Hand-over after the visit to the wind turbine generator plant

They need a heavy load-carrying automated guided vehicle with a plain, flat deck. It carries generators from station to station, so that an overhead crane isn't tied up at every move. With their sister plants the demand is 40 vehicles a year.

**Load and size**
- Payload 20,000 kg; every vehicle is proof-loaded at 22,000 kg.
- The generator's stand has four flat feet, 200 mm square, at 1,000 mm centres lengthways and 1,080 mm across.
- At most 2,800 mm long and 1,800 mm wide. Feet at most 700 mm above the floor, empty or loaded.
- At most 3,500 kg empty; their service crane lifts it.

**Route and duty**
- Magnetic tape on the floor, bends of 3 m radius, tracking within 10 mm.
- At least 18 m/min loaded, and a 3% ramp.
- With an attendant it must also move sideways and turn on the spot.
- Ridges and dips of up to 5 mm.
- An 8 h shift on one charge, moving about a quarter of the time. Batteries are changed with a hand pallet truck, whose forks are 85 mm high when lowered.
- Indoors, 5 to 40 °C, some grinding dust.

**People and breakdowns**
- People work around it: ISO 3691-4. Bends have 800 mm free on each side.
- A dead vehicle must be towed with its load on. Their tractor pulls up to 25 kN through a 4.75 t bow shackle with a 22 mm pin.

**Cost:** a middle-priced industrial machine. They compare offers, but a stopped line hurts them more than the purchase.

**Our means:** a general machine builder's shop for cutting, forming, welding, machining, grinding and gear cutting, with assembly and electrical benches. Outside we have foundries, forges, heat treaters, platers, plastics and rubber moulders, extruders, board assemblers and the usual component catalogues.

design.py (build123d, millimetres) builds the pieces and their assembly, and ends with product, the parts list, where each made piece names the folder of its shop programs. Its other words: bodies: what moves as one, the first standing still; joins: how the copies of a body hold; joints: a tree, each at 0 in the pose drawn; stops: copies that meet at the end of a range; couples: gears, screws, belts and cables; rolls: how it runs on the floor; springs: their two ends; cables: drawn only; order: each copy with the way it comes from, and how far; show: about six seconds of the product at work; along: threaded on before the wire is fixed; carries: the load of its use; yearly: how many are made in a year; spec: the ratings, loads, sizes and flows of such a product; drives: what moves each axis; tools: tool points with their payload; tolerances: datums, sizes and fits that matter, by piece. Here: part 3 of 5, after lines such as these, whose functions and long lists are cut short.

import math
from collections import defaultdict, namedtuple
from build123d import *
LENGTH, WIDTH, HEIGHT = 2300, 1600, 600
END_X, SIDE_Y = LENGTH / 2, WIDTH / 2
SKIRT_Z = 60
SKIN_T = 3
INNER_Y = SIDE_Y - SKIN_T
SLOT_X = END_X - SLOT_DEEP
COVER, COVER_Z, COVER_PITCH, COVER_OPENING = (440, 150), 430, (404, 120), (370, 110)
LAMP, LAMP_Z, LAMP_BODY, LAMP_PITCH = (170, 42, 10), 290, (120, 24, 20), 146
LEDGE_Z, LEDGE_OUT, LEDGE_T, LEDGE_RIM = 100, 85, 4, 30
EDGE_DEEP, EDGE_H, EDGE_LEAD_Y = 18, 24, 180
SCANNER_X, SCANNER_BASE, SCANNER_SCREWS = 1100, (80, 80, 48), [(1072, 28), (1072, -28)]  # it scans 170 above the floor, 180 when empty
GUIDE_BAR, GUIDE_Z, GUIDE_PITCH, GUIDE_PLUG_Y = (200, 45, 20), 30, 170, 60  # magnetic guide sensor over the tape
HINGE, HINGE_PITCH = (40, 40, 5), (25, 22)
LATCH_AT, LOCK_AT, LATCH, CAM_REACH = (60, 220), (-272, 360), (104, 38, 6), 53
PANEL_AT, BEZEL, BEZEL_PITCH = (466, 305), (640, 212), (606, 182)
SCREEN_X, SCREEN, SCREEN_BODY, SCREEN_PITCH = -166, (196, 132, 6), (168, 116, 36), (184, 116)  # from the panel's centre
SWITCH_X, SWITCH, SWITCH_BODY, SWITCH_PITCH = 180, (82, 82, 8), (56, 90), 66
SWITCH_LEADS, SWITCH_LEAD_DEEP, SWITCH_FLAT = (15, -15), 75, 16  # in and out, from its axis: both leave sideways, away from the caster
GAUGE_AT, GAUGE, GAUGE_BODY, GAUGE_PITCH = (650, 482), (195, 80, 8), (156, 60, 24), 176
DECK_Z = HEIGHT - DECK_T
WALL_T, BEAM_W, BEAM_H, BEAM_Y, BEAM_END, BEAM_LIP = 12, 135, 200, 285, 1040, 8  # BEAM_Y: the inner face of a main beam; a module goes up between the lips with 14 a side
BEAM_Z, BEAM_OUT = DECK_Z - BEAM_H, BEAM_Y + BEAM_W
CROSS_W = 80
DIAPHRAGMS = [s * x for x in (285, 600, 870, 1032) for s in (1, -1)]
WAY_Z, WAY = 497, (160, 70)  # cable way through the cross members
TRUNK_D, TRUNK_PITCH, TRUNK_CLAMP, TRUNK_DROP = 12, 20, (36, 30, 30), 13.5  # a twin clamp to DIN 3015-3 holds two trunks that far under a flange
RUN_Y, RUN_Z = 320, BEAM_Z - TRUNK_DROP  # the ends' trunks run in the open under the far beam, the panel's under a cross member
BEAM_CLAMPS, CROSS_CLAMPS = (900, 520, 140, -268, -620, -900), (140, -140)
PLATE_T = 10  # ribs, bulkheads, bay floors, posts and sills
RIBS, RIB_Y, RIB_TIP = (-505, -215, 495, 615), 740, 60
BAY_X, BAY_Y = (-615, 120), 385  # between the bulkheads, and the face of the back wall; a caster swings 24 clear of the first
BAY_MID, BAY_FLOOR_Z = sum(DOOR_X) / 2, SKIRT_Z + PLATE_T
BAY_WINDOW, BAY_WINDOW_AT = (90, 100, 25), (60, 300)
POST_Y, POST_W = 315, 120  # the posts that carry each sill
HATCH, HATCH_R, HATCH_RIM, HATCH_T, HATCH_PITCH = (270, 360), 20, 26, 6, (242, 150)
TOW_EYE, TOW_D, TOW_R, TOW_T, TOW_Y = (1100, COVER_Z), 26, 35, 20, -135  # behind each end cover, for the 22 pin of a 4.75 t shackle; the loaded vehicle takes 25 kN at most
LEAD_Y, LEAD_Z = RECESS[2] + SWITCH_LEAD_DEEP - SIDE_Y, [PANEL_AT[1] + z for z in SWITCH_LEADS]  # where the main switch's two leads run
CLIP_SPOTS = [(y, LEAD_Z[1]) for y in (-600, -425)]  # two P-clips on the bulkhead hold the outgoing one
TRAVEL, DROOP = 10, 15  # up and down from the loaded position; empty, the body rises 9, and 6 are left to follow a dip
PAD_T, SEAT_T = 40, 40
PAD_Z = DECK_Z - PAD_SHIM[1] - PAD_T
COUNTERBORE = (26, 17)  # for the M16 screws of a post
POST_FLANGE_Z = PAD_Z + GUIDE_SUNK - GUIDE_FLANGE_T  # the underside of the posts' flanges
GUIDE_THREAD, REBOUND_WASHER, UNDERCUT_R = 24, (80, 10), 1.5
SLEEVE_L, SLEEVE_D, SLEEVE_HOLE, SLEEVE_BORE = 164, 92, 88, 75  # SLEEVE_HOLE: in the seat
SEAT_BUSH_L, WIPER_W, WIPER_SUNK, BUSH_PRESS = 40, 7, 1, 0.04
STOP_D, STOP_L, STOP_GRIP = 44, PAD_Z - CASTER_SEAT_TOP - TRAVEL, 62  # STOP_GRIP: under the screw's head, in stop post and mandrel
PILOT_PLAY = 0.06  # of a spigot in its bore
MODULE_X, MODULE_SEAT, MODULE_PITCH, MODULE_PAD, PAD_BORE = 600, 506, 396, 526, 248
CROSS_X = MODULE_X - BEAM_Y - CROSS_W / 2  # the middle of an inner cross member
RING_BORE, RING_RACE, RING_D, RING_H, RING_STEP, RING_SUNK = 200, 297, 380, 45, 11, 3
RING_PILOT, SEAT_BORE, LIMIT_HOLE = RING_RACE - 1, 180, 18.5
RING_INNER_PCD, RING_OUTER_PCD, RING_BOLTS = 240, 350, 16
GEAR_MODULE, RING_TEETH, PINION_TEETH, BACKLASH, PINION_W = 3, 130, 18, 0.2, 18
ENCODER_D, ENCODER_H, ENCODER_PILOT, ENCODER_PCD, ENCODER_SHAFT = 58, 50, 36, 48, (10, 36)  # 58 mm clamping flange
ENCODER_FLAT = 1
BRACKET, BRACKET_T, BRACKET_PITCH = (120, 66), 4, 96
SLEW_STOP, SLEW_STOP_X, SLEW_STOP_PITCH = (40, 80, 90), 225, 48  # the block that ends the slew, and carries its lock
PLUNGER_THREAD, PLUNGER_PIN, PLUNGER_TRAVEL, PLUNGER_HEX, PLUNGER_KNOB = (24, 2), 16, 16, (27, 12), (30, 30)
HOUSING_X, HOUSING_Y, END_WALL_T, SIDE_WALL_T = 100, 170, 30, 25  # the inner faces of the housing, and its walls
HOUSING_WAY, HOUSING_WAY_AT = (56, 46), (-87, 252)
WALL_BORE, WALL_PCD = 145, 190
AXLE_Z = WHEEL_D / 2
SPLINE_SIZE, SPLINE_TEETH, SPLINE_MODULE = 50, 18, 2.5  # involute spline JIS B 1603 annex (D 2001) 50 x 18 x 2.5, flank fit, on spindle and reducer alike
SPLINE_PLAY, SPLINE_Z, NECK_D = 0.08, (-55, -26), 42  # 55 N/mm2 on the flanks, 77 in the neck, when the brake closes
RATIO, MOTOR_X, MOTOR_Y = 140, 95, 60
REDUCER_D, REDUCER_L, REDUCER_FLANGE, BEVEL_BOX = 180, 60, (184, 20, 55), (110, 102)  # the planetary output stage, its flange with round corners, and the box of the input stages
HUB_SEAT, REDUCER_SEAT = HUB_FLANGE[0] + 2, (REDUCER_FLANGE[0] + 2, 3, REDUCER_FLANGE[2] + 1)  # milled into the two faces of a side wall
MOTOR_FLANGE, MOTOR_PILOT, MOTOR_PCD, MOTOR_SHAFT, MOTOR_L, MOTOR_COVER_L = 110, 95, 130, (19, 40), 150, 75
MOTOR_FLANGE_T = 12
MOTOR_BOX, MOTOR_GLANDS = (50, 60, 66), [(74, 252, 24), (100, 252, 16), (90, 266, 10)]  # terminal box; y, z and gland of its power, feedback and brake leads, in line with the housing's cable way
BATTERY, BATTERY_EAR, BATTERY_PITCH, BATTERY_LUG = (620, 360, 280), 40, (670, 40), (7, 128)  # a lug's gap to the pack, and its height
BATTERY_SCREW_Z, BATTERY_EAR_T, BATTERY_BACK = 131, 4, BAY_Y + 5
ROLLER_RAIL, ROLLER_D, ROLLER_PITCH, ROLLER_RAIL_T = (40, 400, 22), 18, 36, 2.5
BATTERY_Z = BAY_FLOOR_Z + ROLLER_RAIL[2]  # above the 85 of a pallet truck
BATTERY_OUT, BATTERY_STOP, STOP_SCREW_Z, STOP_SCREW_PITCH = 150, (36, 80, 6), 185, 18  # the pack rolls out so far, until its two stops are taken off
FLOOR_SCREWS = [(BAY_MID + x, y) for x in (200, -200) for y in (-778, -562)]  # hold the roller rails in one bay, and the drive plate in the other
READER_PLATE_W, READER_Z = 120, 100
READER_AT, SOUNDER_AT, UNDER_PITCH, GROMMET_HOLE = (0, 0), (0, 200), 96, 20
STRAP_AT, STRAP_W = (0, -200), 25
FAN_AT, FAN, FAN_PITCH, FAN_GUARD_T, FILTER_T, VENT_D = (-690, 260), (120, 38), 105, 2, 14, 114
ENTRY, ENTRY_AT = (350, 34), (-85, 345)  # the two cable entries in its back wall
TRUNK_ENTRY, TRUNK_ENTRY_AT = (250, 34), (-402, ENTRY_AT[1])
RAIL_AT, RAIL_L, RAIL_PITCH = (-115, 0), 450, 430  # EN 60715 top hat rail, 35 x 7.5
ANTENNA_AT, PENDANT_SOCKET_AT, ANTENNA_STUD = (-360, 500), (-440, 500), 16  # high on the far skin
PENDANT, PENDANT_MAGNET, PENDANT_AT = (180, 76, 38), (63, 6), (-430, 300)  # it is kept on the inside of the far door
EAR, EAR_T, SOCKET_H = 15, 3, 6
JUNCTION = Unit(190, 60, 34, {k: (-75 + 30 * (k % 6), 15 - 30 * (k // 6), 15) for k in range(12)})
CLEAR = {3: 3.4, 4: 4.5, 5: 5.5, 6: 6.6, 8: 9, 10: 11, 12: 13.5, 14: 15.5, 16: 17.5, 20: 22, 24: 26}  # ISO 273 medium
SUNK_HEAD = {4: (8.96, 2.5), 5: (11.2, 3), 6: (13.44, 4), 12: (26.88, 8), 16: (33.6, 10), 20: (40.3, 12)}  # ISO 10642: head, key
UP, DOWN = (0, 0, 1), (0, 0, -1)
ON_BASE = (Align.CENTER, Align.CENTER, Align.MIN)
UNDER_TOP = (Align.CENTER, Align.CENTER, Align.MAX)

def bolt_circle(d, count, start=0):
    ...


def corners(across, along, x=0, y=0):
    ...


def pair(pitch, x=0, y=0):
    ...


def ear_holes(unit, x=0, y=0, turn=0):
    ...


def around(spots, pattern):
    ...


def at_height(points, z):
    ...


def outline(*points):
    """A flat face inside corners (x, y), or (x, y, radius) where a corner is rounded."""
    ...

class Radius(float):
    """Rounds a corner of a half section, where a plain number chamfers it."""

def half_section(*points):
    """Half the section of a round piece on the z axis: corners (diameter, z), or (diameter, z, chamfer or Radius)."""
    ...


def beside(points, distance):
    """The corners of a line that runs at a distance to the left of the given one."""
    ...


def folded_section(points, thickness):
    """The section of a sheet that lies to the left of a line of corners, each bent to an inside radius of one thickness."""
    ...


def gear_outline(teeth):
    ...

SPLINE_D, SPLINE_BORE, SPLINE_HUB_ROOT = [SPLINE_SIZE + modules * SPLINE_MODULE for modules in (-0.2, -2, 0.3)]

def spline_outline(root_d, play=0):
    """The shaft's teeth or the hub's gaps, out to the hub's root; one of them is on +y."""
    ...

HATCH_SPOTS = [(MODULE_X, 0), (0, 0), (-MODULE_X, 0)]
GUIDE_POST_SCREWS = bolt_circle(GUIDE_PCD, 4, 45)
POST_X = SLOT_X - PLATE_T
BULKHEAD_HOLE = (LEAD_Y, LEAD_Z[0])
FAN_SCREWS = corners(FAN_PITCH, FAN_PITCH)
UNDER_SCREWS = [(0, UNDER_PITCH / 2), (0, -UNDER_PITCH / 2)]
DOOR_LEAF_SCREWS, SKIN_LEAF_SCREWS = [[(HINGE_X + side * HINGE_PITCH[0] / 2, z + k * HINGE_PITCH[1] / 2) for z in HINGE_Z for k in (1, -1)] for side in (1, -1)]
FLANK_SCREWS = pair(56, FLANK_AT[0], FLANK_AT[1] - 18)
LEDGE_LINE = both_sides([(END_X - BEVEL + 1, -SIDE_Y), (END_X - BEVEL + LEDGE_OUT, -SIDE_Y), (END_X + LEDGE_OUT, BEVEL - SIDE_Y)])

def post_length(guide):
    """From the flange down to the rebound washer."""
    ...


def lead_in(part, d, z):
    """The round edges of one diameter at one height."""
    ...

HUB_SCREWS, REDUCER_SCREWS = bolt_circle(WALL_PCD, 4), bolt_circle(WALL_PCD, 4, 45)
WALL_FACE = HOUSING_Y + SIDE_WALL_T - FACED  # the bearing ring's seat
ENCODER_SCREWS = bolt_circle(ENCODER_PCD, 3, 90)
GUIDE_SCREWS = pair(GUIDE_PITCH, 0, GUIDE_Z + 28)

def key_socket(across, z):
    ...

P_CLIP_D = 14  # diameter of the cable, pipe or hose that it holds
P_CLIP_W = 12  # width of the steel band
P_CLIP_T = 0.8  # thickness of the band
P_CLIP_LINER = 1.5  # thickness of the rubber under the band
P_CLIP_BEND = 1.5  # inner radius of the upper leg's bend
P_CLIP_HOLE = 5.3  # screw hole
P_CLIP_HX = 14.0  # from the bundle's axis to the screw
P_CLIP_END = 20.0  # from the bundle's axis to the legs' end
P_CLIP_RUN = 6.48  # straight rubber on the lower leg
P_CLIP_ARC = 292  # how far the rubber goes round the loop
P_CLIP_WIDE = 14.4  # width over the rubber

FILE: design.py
def make_p_clip_band():
    r, b = P_CLIP_D / 2 + P_CLIP_LINER + P_CLIP_T / 2, P_CLIP_BEND + P_CLIP_T / 2  # to the middle of the band: the loop, the upper leg's bend
    zl, zu = r + P_CLIP_T / 2, 1.5 * P_CLIP_T + 0.2
    fall = math.asin((zl - zu - b) / (r + b))
    xb = (r + b) * math.cos(fall)
    deg = math.degrees(fall)
    with BuildPart() as band:
        with BuildLine(Plane.XZ) as path:
            Line((P_CLIP_END, P_CLIP_T / 2), (0, P_CLIP_T / 2))
            CenterArc((0, zl), r, -90, -270 - deg)
            CenterArc((xb, zu + b), b, 180 - deg, 90 + deg)
            Line((xb, zu), (P_CLIP_END, zu))
        with BuildSketch(Plane(origin=(P_CLIP_END, 0, P_CLIP_T / 2), x_dir=(0, 1, 0), z_dir=(-1, 0, 0))):
            Rectangle(P_CLIP_W, P_CLIP_T)
        sweep(path=path.line)
        with Locations((P_CLIP_HX, 0)):
            Cylinder(P_CLIP_HOLE / 2, 10, mode=Mode.SUBTRACT)
        fillet(band.edges().filter_by(Axis.Z).group_by(Axis.X)[-1], 0.4 * P_CLIP_W)  # the legs' rounded ends
    return band.part

def make_p_clip_liner():
    r = P_CLIP_D / 2 + P_CLIP_LINER  # the band's inside
    zl = r + P_CLIP_T
    with BuildPart() as liner:
        with BuildSketch(Plane.YZ) as channel:  # a channel that grips the band's edges
            with Locations((0, (P_CLIP_T + P_CLIP_LINER - 0.8) / 2)):
                Rectangle(P_CLIP_WIDE, P_CLIP_T + P_CLIP_LINER + 0.8)
            with Locations((0, P_CLIP_T / 2)):
                Rectangle(P_CLIP_W + 0.1, P_CLIP_T + 0.1, mode=Mode.SUBTRACT)
            with Locations((0, -0.5)):
                Rectangle(P_CLIP_W - 4, 1.2, mode=Mode.SUBTRACT)
        extrude(amount=P_CLIP_RUN)
        revolve(channel.sketch, axis=Axis((0, 0, zl), (0, 1, 0)), revolution_arc=P_CLIP_ARC)
        split(bisect_by=Plane.XY)  # the screw presses the lips flat on the face below
    return liner.part


# ======== Bought: the drive line

BALL_D, BALL_Z = 22, (RING_H + RING_STEP) / 2
RING_THREAD = 28  # depth of the slewing ring's tapped holes


def make_slewing_outer_ring():
    with BuildPart() as ring:
        Cylinder(RING_D / 2 - PILOT_PLAY / 2, RING_STEP, align=ON_BASE)
        extrude(Pos(0, 0, RING_STEP) * gear_outline(RING_TEETH), RING_H - RING_STEP, dir=UP)
        Hole(RING_RACE / 2 + 0.5)
        with Locations((0, 0, BALL_Z)):
            Torus(RING_RACE / 2, BALL_D / 2 + 0.05, mode=Mode.SUBTRACT)
        with Locations(bolt_circle(RING_OUTER_PCD, RING_BOLTS, 180 / RING_BOLTS)):
            Cylinder(16 / 2, RING_THREAD + 4, align=ON_BASE, mode=Mode.SUBTRACT)
    return ring.part


def make_slewing_inner_ring():
    d, top = RING_PILOT - PILOT_PLAY, RING_STEP + RING_H
    with BuildPart() as ring:
        revolve(half_section((RING_BORE, RING_STEP, 2), (d, RING_STEP), (d, top, 0.5), (RING_BORE, top, 2)), Axis.Z)
        with Locations((0, 0, BALL_Z)):
            Torus(RING_RACE / 2, BALL_D / 2)  # the row of balls
        with Locations(at_height(bolt_circle(RING_INNER_PCD, RING_BOLTS), top)):
            Hole(16 / 2, RING_THREAD + 4)
    return ring.part


# The reducer's pieces lie about the wheel's axis, with z = 0 on the housing's wall and the motor toward +x.
REDUCER_FACE, MOTOR_AXIS = HOUSING_Y + REDUCER_SEAT[1] - WALL_FACE, MOTOR_Y - WALL_FACE
MOTOR_SCREWS = bolt_circle(MOTOR_PCD, 4, 45)
MOTOR_FACE = Plane((MOTOR_X, 0, MOTOR_AXIS), x_dir=UP, z_dir=(1, 0, 0))  # its y points down in the module
OUTPUT_D, OUTPUT_RACE, INPUT_D, INPUT_RACE = 70, (-62, -42), 32, (-34, -22)  # each shaft has a collar where it is held; the gears aren't drawn
CARRIER_D, CARRIER_FLOAT, STEM_D, STEM_END = 130, 0.6, 24, MOTOR_AXIS - 15  # the last planet carrier has no bearing: it floats on the wheel's spindle


def make_reducer_case():
    back, front, pilot = REDUCER_FACE - REDUCER_L, REDUCER_FACE + 6, WALL_BORE - PILOT_PLAY
    with BuildPart() as case:
        revolve(half_section((0, back), (REDUCER_D, back, 4), (REDUCER_D, REDUCER_FACE), (pilot, REDUCER_FACE), (pilot, front, 1), (0, front)), Axis.Z)
        with BuildSketch(Plane.XY.offset(REDUCER_FACE)):
            RectangleRounded(REDUCER_FLANGE[0], REDUCER_FLANGE[0], REDUCER_FLANGE[2])
        extrude(amount=-REDUCER_FLANGE[1])
        with Locations(at_height(REDUCER_SCREWS, REDUCER_FACE)):
            Hole(12 / 2, REDUCER_FLANGE[1] + 4)
        with BuildSketch(Plane.XY.offset(back)):
            RectangleRounded(BEVEL_BOX[0], BEVEL_BOX[0], 12)
        extrude(amount=-BEVEL_BOX[1])
        hub, disc, stem = [d + CARRIER_FLOAT for d in (OUTPUT_D, CARRIER_D, STEM_D)]
        low, high = OUTPUT_RACE[0] - 0.03, OUTPUT_RACE[1] + 0.03
        revolve(half_section((0, front), (hub, front), (hub, high), (disc, high), (disc, low), (stem, low), (stem, STEM_END - 1), (0, STEM_END - 1)), Axis.Z, mode=Mode.SUBTRACT)
        with BuildSketch(MOTOR_FACE):
            Circle(MOTOR_PILOT / 2)
        extrude(amount=-45)
        with BuildSketch(MOTOR_FACE):
            RectangleRounded(MOTOR_FLANGE, MOTOR_FLANGE, 8)
        extrude(amount=-16)
        with Locations(MOTOR_FACE):
            Hole(MOTOR_PILOT / 2, 4)
            Hole(INPUT_D / 2 + 0.1, MOTOR_X)
            with Locations((0, 0, sum(INPUT_RACE) / 2)):
                Cylinder(INPUT_D / 2 + 6.1, INPUT_RACE[1] - INPUT_RACE[0] + 0.06, mode=Mode.SUBTRACT)
            with Locations(MOTOR_SCREWS):
                Hole(8 / 2, 16)
    return case.part


def make_reducer_output():
    front = REDUCER_FACE + 6
    with BuildPart() as carrier:
        revolve(half_section((0, STEM_END), (STEM_D, STEM_END), (STEM_D, OUTPUT_RACE[0]), (CARRIER_D, OUTPUT_RACE[0]), (CARRIER_D, OUTPUT_RACE[1]), (OUTPUT_D, OUTPUT_RACE[1]), (OUTPUT_D, front),
                             (SPLINE_SIZE + 4, front), (SPLINE_SIZE + 2, front - 4), (0, front - 4)), Axis.Z)
        extrude(Pos(0, 0, front) * spline_outline(SPLINE_BORE), front - SPLINE_Z[0] + 2, dir=DOWN, mode=Mode.SUBTRACT)
    return carrier.part


# The motor's pieces, and the reducer's input, lie about the motor's axis, with z = 0 on its flange.
ROTOR_D, STATOR_D, STACK = 60, 98, (32, 118)
BRAKE_D, BRAKE_L = 103, 43
GLAND_SPOTS = [(y - MOTOR_Y, AXLE_Z - z, MOTOR_L - MOTOR_BOX[0]) for y, z, _ in MOTOR_GLANDS]


def make_reducer_input():
    with BuildPart() as shaft:
        revolve(half_section((0, STEM_D / 2 + 0.5 - MOTOR_X), (INPUT_D, STEM_D / 2 + 0.5 - MOTOR_X, 5), (INPUT_D, -5), (MOTOR_SHAFT[0], -5, 0.8), (MOTOR_SHAFT[0], -MOTOR_SHAFT[1] - 2), (0, -MOTOR_SHAFT[1] - 2)), Axis.Z)
        with BuildSketch(Plane.XY.offset(INPUT_RACE[0])):
            Circle(INPUT_D / 2 + 6)
            Circle(INPUT_D / 2 - 1, mode=Mode.SUBTRACT)
        extrude(amount=INPUT_RACE[1] - INPUT_RACE[0])
        Box(MOTOR_SHAFT[0] / 2 + 2.8, 6, MOTOR_SHAFT[1], align=(Align.MIN, Align.CENTER, Align.MAX), mode=Mode.SUBTRACT)
    return shaft.part


def make_motor_housing():
    with BuildPart() as housing:
        with BuildSketch():
            RectangleRounded(MOTOR_FLANGE, MOTOR_FLANGE, 8)
            with Locations(MOTOR_SCREWS):
                Circle(CLEAR[8] / 2, mode=Mode.SUBTRACT)
        extrude(amount=MOTOR_FLANGE_T)
        with BuildSketch(Plane.XY.offset(MOTOR_FLANGE_T)) as body:
            Rectangle(MOTOR_FLANGE, MOTOR_FLANGE)
            chamfer(body.vertices(), 31)
        extrude(amount=MOTOR_L - MOTOR_FLANGE_T)
        Cylinder(MOTOR_PILOT / 2 - 0.02, 3, align=UNDER_TOP)
        middle = -HOUSING_WAY_AT[0] - MOTOR_Y
        with Locations((middle, -MOTOR_FLANGE / 2 - MOTOR_BOX[2] / 2, MOTOR_L - MOTOR_BOX[0] / 2)):
            Box(MOTOR_BOX[1], MOTOR_BOX[2], MOTOR_BOX[0])
        for spot, (*_, d) in zip(GLAND_SPOTS, MOTOR_GLANDS):
            with Locations(spot):
                Cylinder(d / 2, SOCKET_H, align=UNDER_TOP)
        revolve(half_section((0, -3), (25.1, -3), (25.1, 14), (STATOR_D, 14), (STATOR_D, MOTOR_L - 14), (25.1, MOTOR_L - 14), (25.1, MOTOR_L), (0, MOTOR_L)), Axis.Z, mode=Mode.SUBTRACT)
    return housing.part


def make_motor_stator():
    bore = ROTOR_D + 1.6
    with BuildPart() as stator:
        revolve(half_section((bore, STACK[0]), (bore + 6, STACK[0]), (bore + 6, STACK[0] - 14, 3), (STATOR_D - 8, STACK[0] - 14, 3), (STATOR_D - 8, STACK[0]), (STATOR_D, STACK[0]), (STATOR_D, STACK[1]),
                             (STATOR_D - 8, STACK[1]), (STATOR_D - 8, STACK[1] + 14, 3), (bore + 6, STACK[1] + 14, 3), (bore + 6, STACK[1]), (bore, STACK[1])), Axis.Z)
    return stator.part


def make_motor_rotor():
    """With its key, and on its rear end the brake's disc."""
    d, disc, end = MOTOR_SHAFT[0], MOTOR_L + 0.2, MOTOR_L + BRAKE_L
    with BuildPart() as rotor:
        revolve(half_section((0, -MOTOR_SHAFT[1]), (d, -MOTOR_SHAFT[1], 1), (d, -3), (25, -3), (25, STACK[0]), (ROTOR_D, STACK[0]), (ROTOR_D, STACK[1]), (25, STACK[1]), (25, disc),
                             (79, disc), (79, disc + 6.8), (30, disc + 6.8), (30, disc + 20), (d, disc + 20), (d, end - 1), (8, end - 1), (8, end + 16), (0, end + 16)), Axis.Z)
        with Locations((0, 0, -8)):
            Box(d / 2 + 2.5, 6, 28, align=(Align.MIN, Align.CENTER, Align.MAX))
    return rotor.part


def make_motor_brake():
    with BuildPart() as brake:
        revolve(half_section((31, MOTOR_L + 7.2), (82, MOTOR_L + 7.2), (82, MOTOR_L), (BRAKE_D, MOTOR_L), (BRAKE_D, MOTOR_L + BRAKE_L, 2), (31, MOTOR_L + BRAKE_L)), Axis.Z)
    return brake.part


def make_motor_encoder():
    start = MOTOR_L + BRAKE_L
    with BuildPart() as encoder:
        revolve(half_section((8.1, start), (48, start), (48, start + 24, 2), (0, start + 24), (0, start + 17), (8.1, start + 17)), Axis.Z)
    return encoder.part


def make_motor_cover():
    end = MOTOR_L + MOTOR_COVER_L
    with BuildPart() as cover:
        revolve(half_section((BRAKE_D + 2, MOTOR_L), (MOTOR_FLANGE - 1, MOTOR_L), (MOTOR_FLANGE - 1, end, 4), (0, end), (0, end - 3), (BRAKE_D + 2, end - 3, 3)), Axis.Z)
    return cover.part


def make_slew_encoder():
    with BuildPart() as encoder:
        revolve(half_section((ENCODER_SHAFT[0] + 0.1, -BRACKET_T), (ENCODER_PILOT, -BRACKET_T), (ENCODER_PILOT, 0), (ENCODER_D, 0), (ENCODER_D, ENCODER_H, 3), (14, ENCODER_H),
                             (14, ENCODER_H + SOCKET_H), (0, ENCODER_H + SOCKET_H), (0, 21), (ENCODER_SHAFT[0] + 0.1, 21)), Axis.Z)
        with Locations(ENCODER_SCREWS):
            Cylinder(4 / 2, 8, align=ON_BASE, mode=Mode.SUBTRACT)
    return encoder.part


def make_slew_encoder_shaft():
    with BuildPart() as shaft:
        revolve(half_section((0, -ENCODER_SHAFT[1]), (ENCODER_SHAFT[0] - 0.02, -ENCODER_SHAFT[1], 0.5), (ENCODER_SHAFT[0] - 0.02, 20), (0, 20)), Axis.Z)
        with Locations((ENCODER_SHAFT[0] / 2, 0, -BRACKET_T - 2)):
            Box(2 * ENCODER_FLAT, ENCODER_SHAFT[0], ENCODER_SHAFT[1], align=UNDER_TOP, mode=Mode.SUBTRACT)  # flat for the set screw
    return shaft.part


def make_plunger_body():
    """Its hexagon seats at z = 0."""
    with BuildPart() as body:
        revolve(half_section((0, -SLEW_STOP[0]), (PLUNGER_THREAD[0], -SLEW_STOP[0], 1.2), (PLUNGER_THREAD[0], 0), (0, 0)), Axis.Z)
        extrude(key_socket(PLUNGER_HEX[0], 0), PLUNGER_HEX[1])
        Hole(PLUNGER_PIN / 2 + 0.03)
    return body.part


def make_plunger_pin():
    """Drawn back in its rest position, as the vehicle runs."""
    (d, high), low = PLUNGER_KNOB, PLUNGER_HEX[1] + PLUNGER_TRAVEL
    with BuildPart() as pin:
        revolve(half_section((0, -SLEW_STOP[0]), (PLUNGER_PIN, -SLEW_STOP[0], 1.2), (PLUNGER_PIN, low), (d - 8, low), (d - 8, low + high / 2, Radius(6)), (d, low + high * 2 / 3),
                             (d, low + high, Radius(5)), (0, low + high)), Axis.Z)
    return pin.part


LIMIT_L, LIMIT_GAP = 102, 4


def make_limit_switch():
    with BuildPart() as switch:
        revolve(half_section((0, 0), (18, 0, 0.5), (18, LIMIT_L - 6), (12, LIMIT_L - 6), (12, LIMIT_L), (0, LIMIT_L)), Axis.Z)
    return switch.part


# ======== Bought: fittings on the outside; z = 0 lies on the sheet that carries them


def make_hinge_leaf(fixed):
    wide, long, thick = HINGE
    side, knuckles = (-1, [(-15, 10), (15, 10)]) if fixed else (1, [(0, 19.6)])
    with BuildPart() as leaf:
        with BuildSketch() as plate:
            with Locations((side * (wide / 2 + thick) / 2, 0)):
                Rectangle(wide / 2 - thick, long)
            fillet(plate.vertices().group_by(Axis.X)[0 if fixed else -1], 4)
        extrude(amount=thick)
        for y, length in knuckles:
            with Locations((0, y, thick)):
                Cylinder(thick - 0.4, length, rotation=(90, 0, 0))
            with Locations((side * (thick + 1) / 2, y, thick)):
                Box(thick + 1, length, thick - 1, align=UNDER_TOP)
        with Locations((0, 0, thick)):
            Cylinder(2 if fixed else 2.03, long, rotation=(90, 0, 0), mode=Mode.ADD if fixed else Mode.SUBTRACT)
        with Locations([(side * HINGE_PITCH[0] / 2, k * HINGE_PITCH[1] / 2, thick) for k in (1, -1)]):
            CounterSinkHole(CLEAR[5] / 2, SUNK_HEAD[5][0] / 2, counter_sink_angle=90)
    return leaf.part


BARREL_L, SPINDLE_D = 16, 12


def make_latch():
    long, wide, high = LATCH
    with BuildPart() as latch:
        with BuildSketch():
            with Locations((wide / 2 + 4 - long / 2, 0)):
                RectangleRounded(long, wide, 12)
        extrude(amount=high)
        chamfer(latch.edges().group_by(Axis.Z)[-1], 1.5)
        with BuildSketch(Plane.XY.offset(high)):
            with Locations((-long / 2 + 8, 0)):
                RectangleRounded(long / 2, wide - 14, 5)
        extrude(amount=2 - high, mode=Mode.SUBTRACT)  # the finger's pocket
        Cylinder(22 / 2, BARREL_L, align=UNDER_TOP)
        Hole(SPINDLE_D / 2 + 0.05)
    return latch.part


def make_lock():
    with BuildPart() as lock:
        revolve(half_section((SPINDLE_D + 0.1, -BARREL_L), (22, -BARREL_L), (22, 0), (28, 0), (28, LATCH[2], 2), (SPINDLE_D + 0.1, LATCH[2])), Axis.Z)
    return lock.part


CAM_Z, CAM_W, CAM_T, CAM_SQUARE = -BARREL_L - 0.2, 18, 3, 8


def make_latch_spindle():
    with BuildPart() as spindle:
        with Locations((0, 0, CAM_Z)):
            Cylinder(SPINDLE_D / 2, LATCH[2] - CAM_Z, align=ON_BASE)
            Box(CAM_SQUARE, CAM_SQUARE, CAM_T - 0.2, align=UNDER_TOP)
            Cylinder(5 / 2, 2 * 8, mode=Mode.SUBTRACT)
        with Locations((0, 0, LATCH[2])):
            Box(2.5, SPINDLE_D - 3, 8, mode=Mode.SUBTRACT)  # for the key
    return spindle.part


def make_latch_cam():
    """The cranked tongue that reaches 13 behind the skin, with 0.5 of play; the door shuts against the bay's floor."""
    tip = -SKIN_T - 0.5 - CAM_T
    with BuildPart() as cam:
        crank = [(-10, CAM_Z - CAM_T), (22, CAM_Z - CAM_T), (34, tip), (CAM_REACH, tip)]
        extrude(Plane.XZ * outline(*crank, *beside(crank, CAM_T)[::-1]), CAM_W / 2, both=True)
        Box(CAM_SQUARE + 0.1, CAM_SQUARE + 0.1, 4 * BARREL_L, mode=Mode.SUBTRACT)
    return cam.part


def make_stop_button():
    with BuildPart() as button:
        revolve(half_section((0, -13), (22, -13), (22, 0), (29.5, 0), (29.5, 11, 1), (18, 11), (18, 18), (40, 18, 1), (40, 34), (0, 34)), Axis.Z)
        fillet(lead_in(button, 40, 34), 9)
    return button.part


CONTACTS_DEEP = 47


def make_stop_contacts():
    with BuildPart() as blocks:
        with BuildSketch(Plane.XY.offset(-13)):
            RectangleRounded(29.5, 29.5, 2)
        extrude(amount=-6)
        with Locations((0, 0, -19)), GridLocations(10, 0, 2, 1):
            Box(9.7, 38, CONTACTS_DEEP - 19, align=UNDER_TOP)
    return blocks.part


BUTTON_DEEP = 42


def make_button(high):
    """A 22 mm lamp or push button, with its terminals at the back."""
    with BuildPart() as button:
        revolve(half_section((0, -BUTTON_DEEP), (22, -BUTTON_DEEP, 1), (22, 0), (29, 0), (29, high - 4, 1), (24, high - 4), (24, high), (0, high)), Axis.Z)
        fillet(lead_in(button, 24, high), 3)
    return button.part


def make_key_switch():
    with BuildPart() as switch:
        add(make_button(14))
        with BuildSketch(Plane.YZ):
            with Locations((0, 26)):
                RectangleRounded(22, 28, 7)
        extrude(amount=2, both=True)
    return switch.part


def faced_unit(bezel, body, window):
    """A panel instrument: its bezel on the sheet, its body through it, and a seat for its glass."""
    with BuildPart() as unit:
        with BuildSketch():
            RectangleRounded(*bezel[:2], 4)
        extrude(amount=bezel[2])
        chamfer(unit.edges().group_by(Axis.Z)[-1], 1)
        with BuildSketch():
            RectangleRounded(*body[:2], 3)
        extrude(amount=-body[2])
        with Locations((0, 0, bezel[2])):
            Box(*window, 2, align=UNDER_TOP, mode=Mode.SUBTRACT)
    return unit.part


def make_glass(window):
    with BuildPart() as glass:
        Box(*window, 2, align=UNDER_TOP)
    return glass.part


LAMP_LENS, GAUGE_GLASS, SCREEN_GLASS = (150, 24), (150, 44), (154, 90)


def studded(unit, pitch):
    with BuildPart() as tapped:
        add(unit)
        with Locations(pair(pitch)):
            Cylinder(4 / 2, 6.5, align=ON_BASE, mode=Mode.SUBTRACT)
    return tapped.part


def make_corner_lamp():
    return studded(faced_unit(LAMP, LAMP_BODY, LAMP_LENS), LAMP_PITCH)


def make_battery_display():
    return studded(faced_unit(GAUGE, GAUGE_BODY, GAUGE_GLASS), GAUGE_PITCH)


def make_touch_screen():
    with BuildPart() as screen:
        add(faced_unit(SCREEN, SCREEN_BODY, SCREEN_GLASS))
        with Locations(corners(*SCREEN_PITCH)):
            Hole(CLEAR[4] / 2)
    return screen.part


def make_main_switch():
    with BuildPart() as switch:
        with BuildSketch():
            RectangleRounded(*SWITCH[:2], 6)
            with Locations(corners(SWITCH_PITCH, SWITCH_PITCH)):
                Circle(CLEAR[4] / 2, mode=Mode.SUBTRACT)
        extrude(amount=SWITCH[2])
        Cylinder(SWITCH_BODY[0] / 2, SWITCH_BODY[1], align=UNDER_TOP)
        with Locations((-SWITCH_FLAT, 0, -SWITCH_LEAD_DEEP)):  # the side of the terminals' shroud, where the leads go in
            Box(SWITCH_BODY[0], SWITCH_BODY[0], 2 * (SWITCH_BODY[1] - SWITCH_LEAD_DEEP), align=(Align.MAX, Align.CENTER, Align.CENTER), mode=Mode.SUBTRACT)
    return switch.part


def make_main_switch_knob():
    with BuildPart() as knob:
        revolve(half_section((0, SWITCH[2]), (56, SWITCH[2]), (56, SWITCH[2] + 8, 2), (0, SWITCH[2] + 8)), Axis.Z)
        with BuildSketch(Plane.XY.offset(SWITCH[2] + 8)):
            SlotOverall(50, 14, rotation=90)
        extrude(amount=18)
        fillet(knob.edges().group_by(Axis.Z)[-1], 3)
    return knob.part


def make_safety_edge():
    """A rubber switch edge round the ledge's three front rims; its underside is at z = 0."""
    line = LEDGE_LINE[1:-1]
    line[0], line[-1] = [(x + EDGE_DEEP, y - math.copysign(EDGE_DEEP, y)) for x, y in (line[0], line[-1])]
    front = beside(line, -EDGE_DEEP)
    with BuildPart() as edge:
        extrude(outline(*line, front[3], (*front[2], 30), (*front[1], 30), front[0]), EDGE_H)
        nose = [e for k in (0, -1) for e in edge.edges().group_by(Axis.Z)[k] if Wire.make_polygon(at_height(line, e.center().Z), close=False).distance_to(e @ 0.5) > 0.8 * EDGE_DEEP]
        fillet(nose, 8)
    return edge.part


def make_scanner():
    with BuildPart() as base:
        with BuildSketch():
            RectangleRounded(*SCANNER_BASE[:2], 10)
        extrude(amount=SCANNER_BASE[2])
        chamfer(base.edges().group_by(Axis.Z)[-1], 3)
        with Locations((-SCANNER_BASE[0] / 2, 0, SCANNER_BASE[2] / 2)):
            Cylinder(8, 2 * SOCKET_H, rotation=(0, 90, 0))
        with Locations([(x - SCANNER_X, y) for x, y in SCANNER_SCREWS]):
            Cylinder(6 / 2, 14, align=ON_BASE, mode=Mode.SUBTRACT)
    return base.part


def make_scanner_window():
    with BuildPart() as window:
        revolve(half_section((0, 0), (60, 0), (70, 26), (74, 26), (74, 40, 3), (0, 40)), Axis.Z)
    return window.part


# ======== Bought: electrics


def unit_body(unit):
    with BuildPart() as box:
        with BuildSketch():
            RectangleRounded(unit.length, unit.width, 3)
        extrude(amount=unit.height)
        for x, y, d in unit.ports.values():
            with Locations((x, y, unit.height)):
                Cylinder(d / 2, SOCKET_H, align=ON_BASE)
    return box.part


def make_eared_unit(unit, fins=0):
    """A box that two screws hold down by its ears; fins: ribs of a heat sink along both sides."""
    with BuildPart() as box:
        add(unit_body(unit))
        with BuildSketch():
            RectangleRounded(unit.length + 2 * EAR, unit.width - 8, 3)
            with Locations(ear_holes(unit)):
                Circle(CLEAR[5] / 2, mode=Mode.SUBTRACT)
        extrude(amount=EAR_T)
        if fins:
            with Locations((0, 0, EAR_T + 5)), GridLocations((unit.length - 16) / fins, unit.width, fins, 2):
                Box(6, 8, unit.height - 20, align=ON_BASE, mode=Mode.SUBTRACT)
    return box.part


TRUNK_Y, TRUNK_Z = 20, 20  # of the two trunk cables' sockets in a junction box's ends


def make_junction_box():
    with BuildPart() as box:
        add(make_eared_unit(JUNCTION))
        with Locations((0, TRUNK_Y, TRUNK_Z), (0, -TRUNK_Y, TRUNK_Z)):
            Cylinder(9, JUNCTION.length + 2 * SOCKET_H, rotation=(0, 90, 0))
    return box.part


RAIL_W, RAIL_H = 35, 7.5


def make_din_rail():
    with BuildPart() as rail:
        hat = [(-RAIL_W / 2, RAIL_H - 1), (-13.5, RAIL_H - 1), (-13.5, 0), (13.5, 0), (13.5, RAIL_H - 1), (RAIL_W / 2, RAIL_H - 1)]
        extrude(Plane.YZ * folded_section(hat, 1), RAIL_L / 2, both=True)
        with Locations(pair(RAIL_PITCH)):
            Hole(CLEAR[5] / 2)
    return rail.part


def make_rail_unit(unit):
    """Lies on the rail at z = 0, with a hook under each of the rail's lips."""
    with BuildPart() as box:
        add(unit_body(unit))
        for side in (1, -1):
            hook = [(RAIL_W / 2, 0), (RAIL_W / 2 + 3, 0), (RAIL_W / 2 + 3, -4), (RAIL_W / 2 + 0.5, -4), (RAIL_W / 2 - 0.7, -1.6), (RAIL_W / 2 - 0.7, -1), (RAIL_W / 2, -1)]
            extrude(Plane.YZ * outline(*[(side * y, z) for y, z in hook]), unit.length / 2 - 4, both=True)
    return box.part


def make_under_unit(sounder):
    """The tag reader and the sounder hang under the reader plate, their leads rising through it."""
    with BuildPart() as box:
        with BuildSketch():
            Circle(38) if sounder else RectangleRounded(52, 76, 6)
        extrude(amount=36)
        chamfer(box.edges().group_by(Axis.Z)[-1], 3)
        with BuildSketch():
            SlotCenterToCenter(UNDER_PITCH, 22, rotation=90)
            with Locations(UNDER_SCREWS):
                Circle(CLEAR[5] / 2, mode=Mode.SUBTRACT)
        extrude(amount=EAR_T)
        Cylinder(GROMMET_HOLE / 2 - 2, PLATE_T + SOCKET_H, align=UNDER_TOP)
        if sounder:
            with Locations((0, 0, 36)), GridLocations(0, 10, 1, 5):
                Box(40, 4, 8, mode=Mode.SUBTRACT)
    return box.part


def make_earthing_strap():
    """Hangs from z = 0 and trails along the floor."""
    with BuildPart() as strap:
        extrude(Plane.XZ * folded_section([(12, 0), (-16, 0), (-40, EAR_T + 0.2 - READER_Z), (-80, EAR_T + 0.2 - READER_Z)], EAR_T), STRAP_W / 2, both=True)
        Hole(CLEAR[5] / 2)
    return strap.part


def make_guide_sensor():
    with BuildPart() as bar:
        with BuildSketch():
            with Locations((0, GUIDE_Z + GUIDE_BAR[1] / 2)):
                RectangleRounded(*GUIDE_BAR[:2], 3)
            with Locations(GUIDE_SCREWS):
                Circle(CLEAR[5] / 2, mode=Mode.SUBTRACT)
        extrude(amount=GUIDE_BAR[2])
        with Locations((GUIDE_PLUG_Y, GUIDE_SCREWS[0][1], GUIDE_BAR[2])):
            Cylinder(6, SOCKET_H, align=ON_BASE)
    return bar.part


def make_aerial():
    with BuildPart() as puck:
        revolve(half_section((0, -ANTENNA_STUD), (22, -ANTENNA_STUD), (22, 0), (70, 0), (62, 20), (0, 20)), Axis.Z)
        fillet(lead_in(puck, 62, 20), 8)
    return puck.part


def make_pendant_socket():
    """With its cap on."""
    with BuildPart() as shell:
        revolve(half_section((0, -ANTENNA_STUD), (22, -ANTENNA_STUD), (22, 0), (32, 0), (32, 4), (28, 4), (28, 16, 1.5), (0, 16)), Axis.Z)
    return shell.part


def make_brake_pendant():
    """Its back is at z = 0; its coiled lead isn't drawn"""
    long, wide, high = PENDANT
    with BuildPart() as pendant:
        with BuildSketch():
            RectangleRounded(long, wide, 12)
        extrude(amount=high)
        fillet(pendant.edges().group_by(Axis.Z)[-1], 4)
        with Locations((0, 0, high)):
            with Locations((long / 4, 0)):
                Cylinder(24 / 2, SOCKET_H, align=ON_BASE)  # hold to run
            with Locations(corners(32, 32, -long / 4)):
                Box(18, 12, SOCKET_H, align=ON_BASE)  # a switch for each brake
    return pendant.part


def make_pendant_magnet():
    with BuildPart() as pot:
        Cylinder(PENDANT_MAGNET[0] / 2, PENDANT_MAGNET[1], align=UNDER_TOP)
    return pot.part


def make_fan():
    side, deep = FAN
    with BuildPart() as frame:
        with BuildSketch(Plane.XY, Plane.XY.offset(deep - 5)):
            RectangleRounded(side, side, 6)
        extrude(amount=5)
        Cylinder(side / 2 - 0.2, deep, align=ON_BASE)
        with Locations(FAN_SCREWS):
            Cylinder(4.5, deep, align=ON_BASE)
            Hole(CLEAR[4] / 2)
        Hole(side / 2 - 2.2)
        with Locations((0, 0, deep)):
            Cylinder(27, 4.5, align=UNDER_TOP)
            Box(side - 2, 5, 4.5, align=UNDER_TOP)
            Box(5, side - 2, 4.5, align=UNDER_TOP)
    return frame.part


def make_fan_rotor():
    side, deep = FAN
    with BuildPart() as rotor:
        with Locations((0, 0, deep - 4.5)):
            Cylinder(27, deep - 7, align=UNDER_TOP)
        with Locations((0, 0, deep / 2 - 1)), PolarLocations(side / 2 - 23, 7):
            Box(34, 1.5, 32, rotation=(45, 0, 0))
    return rotor.part


def make_fan_guard():
    with BuildPart() as guard:
        with BuildSketch():
            for r in range(59, 20, -7):
                Circle(r)
                Circle(r - 1.6, mode=Mode.SUBTRACT)
            with PolarLocations((FAN_PITCH / math.sqrt(2) + 23) / 2, 4, 45):
                Rectangle(FAN_PITCH / math.sqrt(2) - 23, 2.5)
            with Locations(FAN_SCREWS):
                Circle(4.5)
                Circle(CLEAR[4] / 2, mode=Mode.SUBTRACT)
        extrude(amount=FAN_GUARD_T)
    return guard.part


def make_air_filter():
    """A frame with a grille on each face; the mat between them isn't drawn"""
    side = FAN[0] + 4
    with BuildPart() as frame:
        with BuildSketch():
            RectangleRounded(side, side, 6)
            Circle(VENT_D / 2, mode=Mode.SUBTRACT)
            with Locations(FAN_SCREWS):
                Circle(CLEAR[4] / 2, mode=Mode.SUBTRACT)
        extrude(amount=FILTER_T)
        with BuildSketch(Plane.XY, Plane.XY.offset(FILTER_T - 2)):
            with GridLocations(0, 9, 1, 12):
                Rectangle(side, 1.5)
            Circle(VENT_D / 2 + 1, mode=Mode.INTERSECT)
        extrude(amount=2)
    return frame.part


def make_roller_rail():
    """Runs from the bay's back toward -y; its rollers are drawn as one with it"""
    wide, long, high = ROLLER_RAIL
    holes = [(0, y + BATTERY_BACK) for _, y in FLOOR_SCREWS[:2]]
    with BuildPart() as rail:
        with Locations((0, -long / 2)):
            Box(wide, long, high - 4, align=ON_BASE)
            with Locations((0, 0, ROLLER_RAIL_T)):
                Box(wide - 2 * ROLLER_RAIL_T, long, high, align=ON_BASE, mode=Mode.SUBTRACT)
        with Locations(holes):
            Hole(CLEAR[6] / 2)
        with Locations([(0, holes[0][1] + ROLLER_PITCH * (k + 0.5), high - ROLLER_D / 2) for k in range(long // ROLLER_PITCH)]):
            Cylinder(ROLLER_D / 2, wide - 2 * ROLLER_RAIL_T - 2, rotation=(0, 90, 0))
            Cylinder(3, wide - ROLLER_RAIL_T, rotation=(0, 90, 0))
    return rail.part


# The battery's pieces stand on z = 0, with the case's back at y = 0 and its front toward -y.
BATTERY_WALL, CELL = 3, (72, 172, 207)
BATTERY_PLUG, PLUG_X, PLUG_PIN = (100, 30, 84), 140, (16, 20)  # the plug lies on the front, and pulls off toward +x from its socket's face
BATTERY_LEADS = {"plus": LEAD_Z[0], "minus": LEAD_Z[1], "battery": LEAD_Z[1] - 18, "pilot": LEAD_Z[1] - 28}  # above the floor; the third is the management board's CAN
PLUG_Y, PLUG_Z = -BATTERY[1] - BATTERY_PLUG[1] / 2, BATTERY_LEADS["minus"] + 6 - BATTERY_Z
PLUG_PINS = [(PLUG_X, PLUG_Y, BATTERY_LEADS[pole] - BATTERY_Z) for pole in ("plus", "minus")]
BATTERY_BLOCK = (25, 40, 30)  # on each side, for the stops


def make_battery_case():
    long, deep, high = BATTERY
    with BuildPart() as case:
        with Locations((0, -deep / 2, high / 2)):
            Box(long, deep, high)
            fillet(case.edges().filter_by(Axis.X).group_by(Axis.Z)[0], 3)
        with Locations((0, -deep / 2, BATTERY_WALL)):
            Box(long - 2 * BATTERY_WALL, deep - 2 * BATTERY_WALL, high, align=ON_BASE, mode=Mode.SUBTRACT)
        with BuildSketch(Plane.XZ.offset(deep)):
            with Locations((0, BATTERY_SCREW_Z - BATTERY_Z)):
                RectangleRounded(long + 2 * BATTERY_EAR, BATTERY_PITCH[1] + 30, 6)
                with Locations(corners(*BATTERY_PITCH)):
                    Circle(CLEAR[8] / 2, mode=Mode.SUBTRACT)
        extrude(amount=BATTERY_EAR_T)
        with BuildSketch(Plane.XY.offset(110)):  # two handles
            with Locations(pair(380, 0, -deep - 14)):
                Rectangle(130, 28)
            with Locations(pair(380, 0, -deep - 10)):
                Rectangle(112, 20, mode=Mode.SUBTRACT)
        extrude(amount=10)
        with Locations((0, -deep - 8, 150)):
            Box(70, 16, 36)  # charging socket, with a pilot contact
        with Locations(at_height(pair(long + BATTERY_BLOCK[0], 0, BATTERY_OUT - deep + BATTERY_BLOCK[1] / 2), STOP_SCREW_Z + 45 - BATTERY_Z)):
            Box(*BATTERY_BLOCK)
        with Locations((PLUG_X - 30, PLUG_Y, PLUG_Z)):
            Box(60, *BATTERY_PLUG[1:])  # the plug's socket
        with Locations(PLUG_PINS):
            Cylinder(PLUG_PIN[0] / 2, 2 * PLUG_PIN[1] + 2, rotation=(0, 90, 0), mode=Mode.SUBTRACT)
    return case.part


def make_battery_plug():
    long, deep, high = BATTERY_PLUG
    with BuildPart() as plug:
        with Locations((PLUG_X + long / 2, PLUG_Y, PLUG_Z)):
            Box(long, deep - 2, high)
            fillet(plug.edges().filter_by(Axis.X), 5)
            with Locations((0, 0, high / 2), (0, 0, -high / 2)):
                Box(long - 40, deep, 10, mode=Mode.SUBTRACT)  # waisted for the hand
        with Locations(PLUG_PINS):
            Cylinder(PLUG_PIN[0] / 2, 2 * PLUG_PIN[1], rotation=(0, 90, 0))
    return plug.part


def make_battery_lid():
    with BuildPart() as lid:
        with Locations((0, -BATTERY[1] / 2, BATTERY[2])):
            Box(*BATTERY[:2], BATTERY_WALL, align=ON_BASE)
        chamfer(lid.edges().group_by(Axis.Z)[-1], 1.5)
    return lid.part


def make_battery_cells():
    """Sixteen prismatic cells in series, their links, and the management board on top."""
    with BuildPart() as cells:
        with Locations((0, -BATTERY[1] / 2, BATTERY_WALL)):
            with GridLocations(CELL[0] + 2, CELL[1] + 2, 8, 2):
                Box(*CELL, align=ON_BASE)
            with Locations((0, 0, CELL[2])):
                with GridLocations(0, 100, 1, 4):
                    Box(7 * (CELL[0] + 2) + 20, 22, 6, align=ON_BASE)
                with Locations((0, 0, 6)):
                    Box(240, 130, 24, align=ON_BASE)
    return cells.part


# ======== Where each copy goes, and in what order

HEADING = Rot(0, 0, -90)  # the vehicle's front looks along -y
AS_IS, ABOUT, FLIP = Location(), Rot(0, 0, 180), Rot(180, 0, 0)
SIDEWAYS, FORWARD = Location(Plane.XZ), Location(Plane.YZ)  # an upright plate that looks along -y, or along +x
HALVES = {"front": AS_IS, "rear": ABOUT}  # the front half takes the near side with it, the rear half the far side
HERE, AHEAD, OUTWARD = [(0, 0, 0)], (1, 0, 0), (0, -1, 0)
LOCKED = ", nylon patch"  # a locking coat to DIN 267-28

places, bodies, groups = defaultdict(list), defaultdict(list), []
joins, joints, stops, couples, springs, drives, wheels, cables = [], [], [], [], [], [], [], []


def rounded(vector):
    return [round(v, 4) + 0 for v in vector]

class Bench:
    """Pieces are put together here, in its frame and on its body. It notes each copy's place, its joins and its step."""

    def __init__(self, frame, body, steps):
        self.frame, self.body, self.steps = frame, body, steps

    def at(self, place=AS_IS, body=None):
        return Bench(self.frame * place, body or self.body, self.steps)

    def aside(self, place=AS_IS, body=None):
        """Another bench, for a group that is brought in whole."""
        return Bench(self.frame * place, body or self.body, [])

    def point(self, *at):
        return rounded((self.frame * Pos(*at)).position)

    def way(self, along):
        return rounded((self.frame * Pos(*along)).position - self.frame.position)

    def step(self, copies, way, travel):
        """way is a direction, or a list of straight moves from the place outward."""
        move = {"path": [self.way(leg) for leg in way]} if isinstance(way, list) else {"from": self.way(way), "travel": travel}
        self.steps.append({"put": list(copies), **(move if self.steps else {})})

    def put(self, pieces, spots=HERE, way=None, turn=AS_IS, travel=120, **joined):
        """Puts a piece on each spot, coming along its own z unless a way is given. A bought unit is {piece: body}."""
        copies = []
        for spot in spots:
            for piece, body in (pieces if isinstance(pieces, dict) else {pieces: None}).items():
                piece, offset = piece if isinstance(piece, tuple) else (piece, AS_IS)
                places[piece].append(self.frame * Pos(*spot) * turn * offset)
                copies.append(f"{piece}-{len(places[piece])}")
                bodies[body or self.body].append(copies[-1])
        joins.extend([copy, other, how] for how, others in joined.items() for copy in copies for other in others)
        self.step(copies, way or tuple((turn * Pos(UP)).position), travel)
        return copies

    def screw(self, kind, d, length, spots, z, turn=AS_IS, reach=5):
        locked = length <= 3 * d  # too short to keep its preload by stretch
        return self.put(f"{kind} screw M{d}x{length}" + LOCKED * locked, at_height(spots, z), turn=turn, travel=length + reach)

    def clinch(self, d, spots, thick, sheet):
        """Presses nuts into the back of a sheet whose face is at z = 0."""
        self.put(f"Clinch nut M{d}", at_height(spots, -thick), turn=FLIP, travel=6, press=[sheet])

    def bring(self, name, other, way=UP, travel=120):
        groups.append(name)
        name = f"{name} {groups.count(name)}"
        self.steps.append({"group": name, "steps": other.steps})
        self.step(["@" + name], way, travel)

    def joint(self, name, kind="hinge", axis=UP, **more):
        """A joint at the bench's origin; the body that it moves has its name."""
        joints.append({"name": name, "type": kind, "on": self.body, "moves": name, "at": self.point(0, 0, 0), "axis": self.way(axis), **more})
        return name


def join(how, firsts, seconds):
    joins.extend([a, b, how] for a, b in zip(firsts, seconds))


def stop(joint, at, first, second):
    stops.append({"joint": joint, "at": at, "between": [first, second]})


def on_side(x, z):
    return Pos(x, -SIDE_Y, z) * SIDEWAYS


def weld_frame(floor):
    """It is welded upside down on its deck, and the beams are closed before the skins go on."""
    deck = floor.put("Deck", [(0, 0, DECK_Z)])
    floor.put("Hatch frame", at_height(HATCH_SPOTS, HEIGHT - HATCH_T - PLATE_T), DOWN, weld=deck)
    halves = [floor.at(turn) for turn in HALVES.values()]
    inner = [half.put("Beam web", [(0, -BEAM_Y, 0)], DOWN, SIDEWAYS, 220, weld=deck)[0] for half in halves]
    crossings = [(half, x) for half in halves for x in (MODULE_X - BEAM_Y - CROSS_W, MODULE_X + BEAM_Y)]
    cross_webs = [half.put("Cross web", [(x, 0, 0), (x + CROSS_W - WALL_T, 0, 0)], DOWN, FORWARD, 220, weld=deck + inner) for half, x in crossings]
    for half, side, webs in zip(halves, (1, -1), cross_webs[1::2]):  # both on the near side, away from the trunks
        half.put("Tow lug", [(TOW_EYE[0], side * TOW_Y + TOW_T / 2, TOW_EYE[1])], AHEAD, SIDEWAYS, weld=deck + webs[1:])
    flanges, posts, walls = [], [], []
    for half, web, bulkhead_name, wall_name in zip(halves, inner, ("Bulkhead", "Vent bulkhead"), ("Bay wall", "Control wall")):
        middle = -BEAM_Y - BEAM_W / 2
        diaphragms = half.put("Diaphragm", [(x - WALL_T / 2, middle, 0) for x in DIAPHRAGMS], DOWN, FORWARD, 220, weld=deck + [web])
        outer = half.put("Beam web", [(0, WALL_T - BEAM_OUT, 0)], DOWN, SIDEWAYS, 220, weld=deck + diaphragms)
        flange = half.put("Beam flange", [(0, middle, BEAM_Z)], DOWN, weld=[web] + outer)
        half.put("Rib", [(x, 0, 0) for x in RIBS], OUTWARD, FORWARD, 400, weld=deck + outer)
        bulkheads = half.put(bulkhead_name, [(BAY_X[0] - PLATE_T, 0, 0), (BAY_X[1], 0, 0)], OUTWARD, FORWARD, 450, weld=deck + outer)
        back = half.put(wall_name, [(0, PLATE_T - BAY_Y, 0)], DOWN, SIDEWAYS, 350, weld=bulkheads + flange)
        walls.append(bulkheads + half.put("Bay floor", [(0, 0, SKIRT_Z)], DOWN, weld=bulkheads + back) + back)
        posts.append([half.put("End post", [(0, 0, 0)], DOWN, Pos(x, -POST_Y) * FORWARD, 500, weld=deck + flange)[0] for x in (POST_X, -SLOT_X)])
        flanges += flange
    floor.put("Reader plate", [(0, 0, READER_Z)], DOWN, weld=[bay[-1] for bay in walls])
    lug_y = -BATTERY_BACK - BATTERY[1]
    for piece, x, y, turn, bulkhead in (("Narrow lug", BAY_X[0], lug_y + PLATE_T, SIDEWAYS, walls[0][0]), ("Battery lug", BAY_X[1], lug_y, ABOUT * SIDEWAYS, walls[0][1])):
        floor.put(piece, [(x, y, BAY_FLOOR_Z)], OUTWARD, turn, weld=[bulkhead, walls[0][2]])
    for (half, x), webs in zip(crossings, cross_webs):
        half.put("Cross flange", [(x + CROSS_W / 2, 0, BEAM_Z)], DOWN, travel=350, weld=webs + flanges)
    for k, half in enumerate(halves):
        sill = half.put("Sill", [(0, 0, LEDGE_Z)], DOWN, weld=[posts[k][0], posts[1 - k][1]])
        side, end = half.aside(), half.aside()  # the skins get their nuts while they still fit under the press
        skin = side.put(("Panel skin", "Far skin")[k], [(0, -INNER_Y, 0)], turn=SIDEWAYS, weld=deck + walls[k][:2])
        side.at(on_side(0, 0)).clinch(5, SKIN_LEAF_SCREWS, SKIN_T, *skin)
        side.at(on_side(0, 0)).clinch(6, FLANK_SCREWS, SKIN_T, *skin)
        if k == 0:
            side.at(on_side(*PANEL_AT)).clinch(6, corners(*BEZEL_PITCH), SKIN_T, *skin)
        half.bring("side skin", side, OUTWARD)
        skin = end.put("End skin", weld=deck)
        end.at(Pos(END_X, 0, 0) * FORWARD).clinch(6, corners(*COVER_PITCH, 0, COVER_Z), SKIN_T, *skin)
        half.bring("end skin", end, AHEAD, 180)
        half.put("End apron", way=DOWN, weld=skin + sill)


def fit_grommets(bench):
    """Rubber edging where a cable crosses a plate, and the clamps that carry the trunks."""
    near, far = bench, bench.at(ABOUT)
    near.put("Window grommet", [(BAY_WINDOW_AT[0], PLATE_T - BAY_Y, BAY_WINDOW_AT[1])], turn=SIDEWAYS, travel=60)
    far.put("Cable entry", [(ENTRY_AT[0], PLATE_T - BAY_Y, ENTRY_AT[1])], turn=SIDEWAYS, travel=60)
    for half in (near, far):
        for x in (MODULE_X - BEAM_Y - CROSS_W, MODULE_X + BEAM_Y):
            half.put("Cable clamp" if x < MODULE_X else "Way grommet", [(x, 0, WAY_Z)], (-1, 0, 0), FORWARD, 60)
            half.put("Way grommet", [(x + CROSS_W - WALL_T, 0, WAY_Z)], AHEAD, FORWARD, 60)
    far.put("Trunk entry", [(TRUNK_ENTRY_AT[0], PLATE_T - BAY_Y, TRUNK_ENTRY_AT[1])], turn=SIDEWAYS, travel=60)
    for half, spots in ((far, [(x, -RUN_Y) for x in BEAM_CLAMPS]), (near.at(Pos(CROSS_X, 0) * Rot(0, 0, 90)), [(y, 0) for y in CROSS_CLAMPS])):
        half.put("Trunk clamp", at_height(spots, BEAM_Z), turn=FLIP, travel=40)
        half.screw("Cap", 6, 40, spots, BEAM_Z - TRUNK_CLAMP[2], FLIP)
    near.put("Bulkhead grommet", [(BAY_X[1], *BULKHEAD_HOLE)], turn=FORWARD, travel=60)
    for spot in CLIP_SPOTS:
        clip = near.at(Location(Plane((BAY_X[1] + PLATE_T, *spot), x_dir=DOWN, z_dir=AHEAD)))
        clip.put({"P-clip band": None, "P-clip liner": None}, travel=30)
        clip.screw("Button", 5, 10, [(P_CLIP_HX, 0)], 2 * P_CLIP_T + 0.2)


def bearing(bench, size, z, turn, inner, outer, ring, **joined):
    """A taper roller bearing with its cup's back at z, pressed into the ring; its cone looks along the turned z."""
    cup, cone = bench.put({f"Bearing {size.name} cup": outer, f"Bearing {size.name} cone": inner}, [(0, 0, z)], turn=turn, travel=80)
    join("press", [cup], ring)
    return cone


def lock_nut(bench, washer, size, travel=120):
    """Sets a bearing at z = 0; then a tab of the washer is bent into the nut."""
    bench.put(f"Tab washer MB{size}", travel=travel)
    bench.put(f"Slotted nut KM{size}", [(0, 0, washer.thick)], travel=travel)


def seat_springs(seat, piece, spots, low, high):
    for copy, spot in zip(seat.at(body="frame").put(piece, at_height(spots, low)), spots):
        springs.append({"copy": copy, "from": ["frame", seat.point(*spot, high)], "to": [seat.body, seat.point(*spot, low)]})


def guide_seat(seat, plate, spots, guide, spring):
    """A sleeve with two bushes, and a spring, at each spot."""
    sleeves = seat.put(f"{guide.kind} sleeve", at_height(spots, guide.seat_z), DOWN, weld=plate)
    for spot, sleeve in zip(spots, sleeves):
        for turn in (AS_IS, FLIP):
            mouth = seat.at(Pos(*spot, guide.top - SLEEVE_L / 2) * turn * Pos(0, 0, SLEEVE_L / 2 - WIPER_SUNK - WIPER_W))
            mouth.put("Seat bush", [(0, 0, -SEAT_BUSH_L)], travel=60, press=[sleeve])
            mouth.put("Post wiper", travel=20, press=[sleeve])
    seat_springs(seat, spring, spots, guide.seat_z + SEAT_T, POST_FLANGE_Z)
    return sleeves[0]


def screw_posts(bench, piece, spots, z, turn=AS_IS):
    """Stop posts or mandrels, standing on the face at z or hanging from it."""
    posts = bench.put(piece, at_height(spots, z), turn=turn)
    bench.screw("Cap", 16, 90, spots, z + (STOP_GRIP if turn is AS_IS else -STOP_GRIP), turn)
    return posts[0]


def build_pad(seat, spots, piece, post):
    """The posts are screwed to their pad on the bench, and drawn tight once they stand in their sleeves."""
    top = seat.aside(body="frame")
    top.put(piece, [(0, 0, PAD_Z)])
    posts = top.put(post, at_height(spots, POST_FLANGE_Z), DOWN)
    top.screw("Cap", 16, 30, around(spots, GUIDE_POST_SCREWS), PAD_Z + PAD_T - COUNTERBORE[1])
    return top, posts[0]


def close_seat(seat, top, spots, guide, sleeve):
    """A press holds the pad down while the posts' washers go on; from then on the springs are captive."""
    seat.bring("pad", top, UP, post_length(guide) + 10)
    fixed, end = seat.at(body="frame"), POST_FLANGE_Z - post_length(guide)
    washers = fixed.put("Rebound washer", at_height(spots, end), turn=FLIP)
    fixed.screw("Countersunk", 12, 30, spots, end - REBOUND_WASHER[1], FLIP)
    stop(seat.body, -DROOP, sleeve, washers[0])


def hang_seat(bench, name, seat, screws):
    seat.at(body="frame").put("Pad shim", at_height(screws, PAD_Z + PAD_T), travel=10)
    bench.bring(name, seat, DOWN, 600)
    bench.screw("Countersunk", 16, 45, screws, HEIGHT)


def cast_tyre(bench, core, kind, z=0):
    tyre = bench.put(f"{kind} tyre", [(0, 0, z)], glue=core)
    bench.steps[-1] = {"put": tyre, "in_place": "poured"}
    wheels.append([bench.body, *tyre])
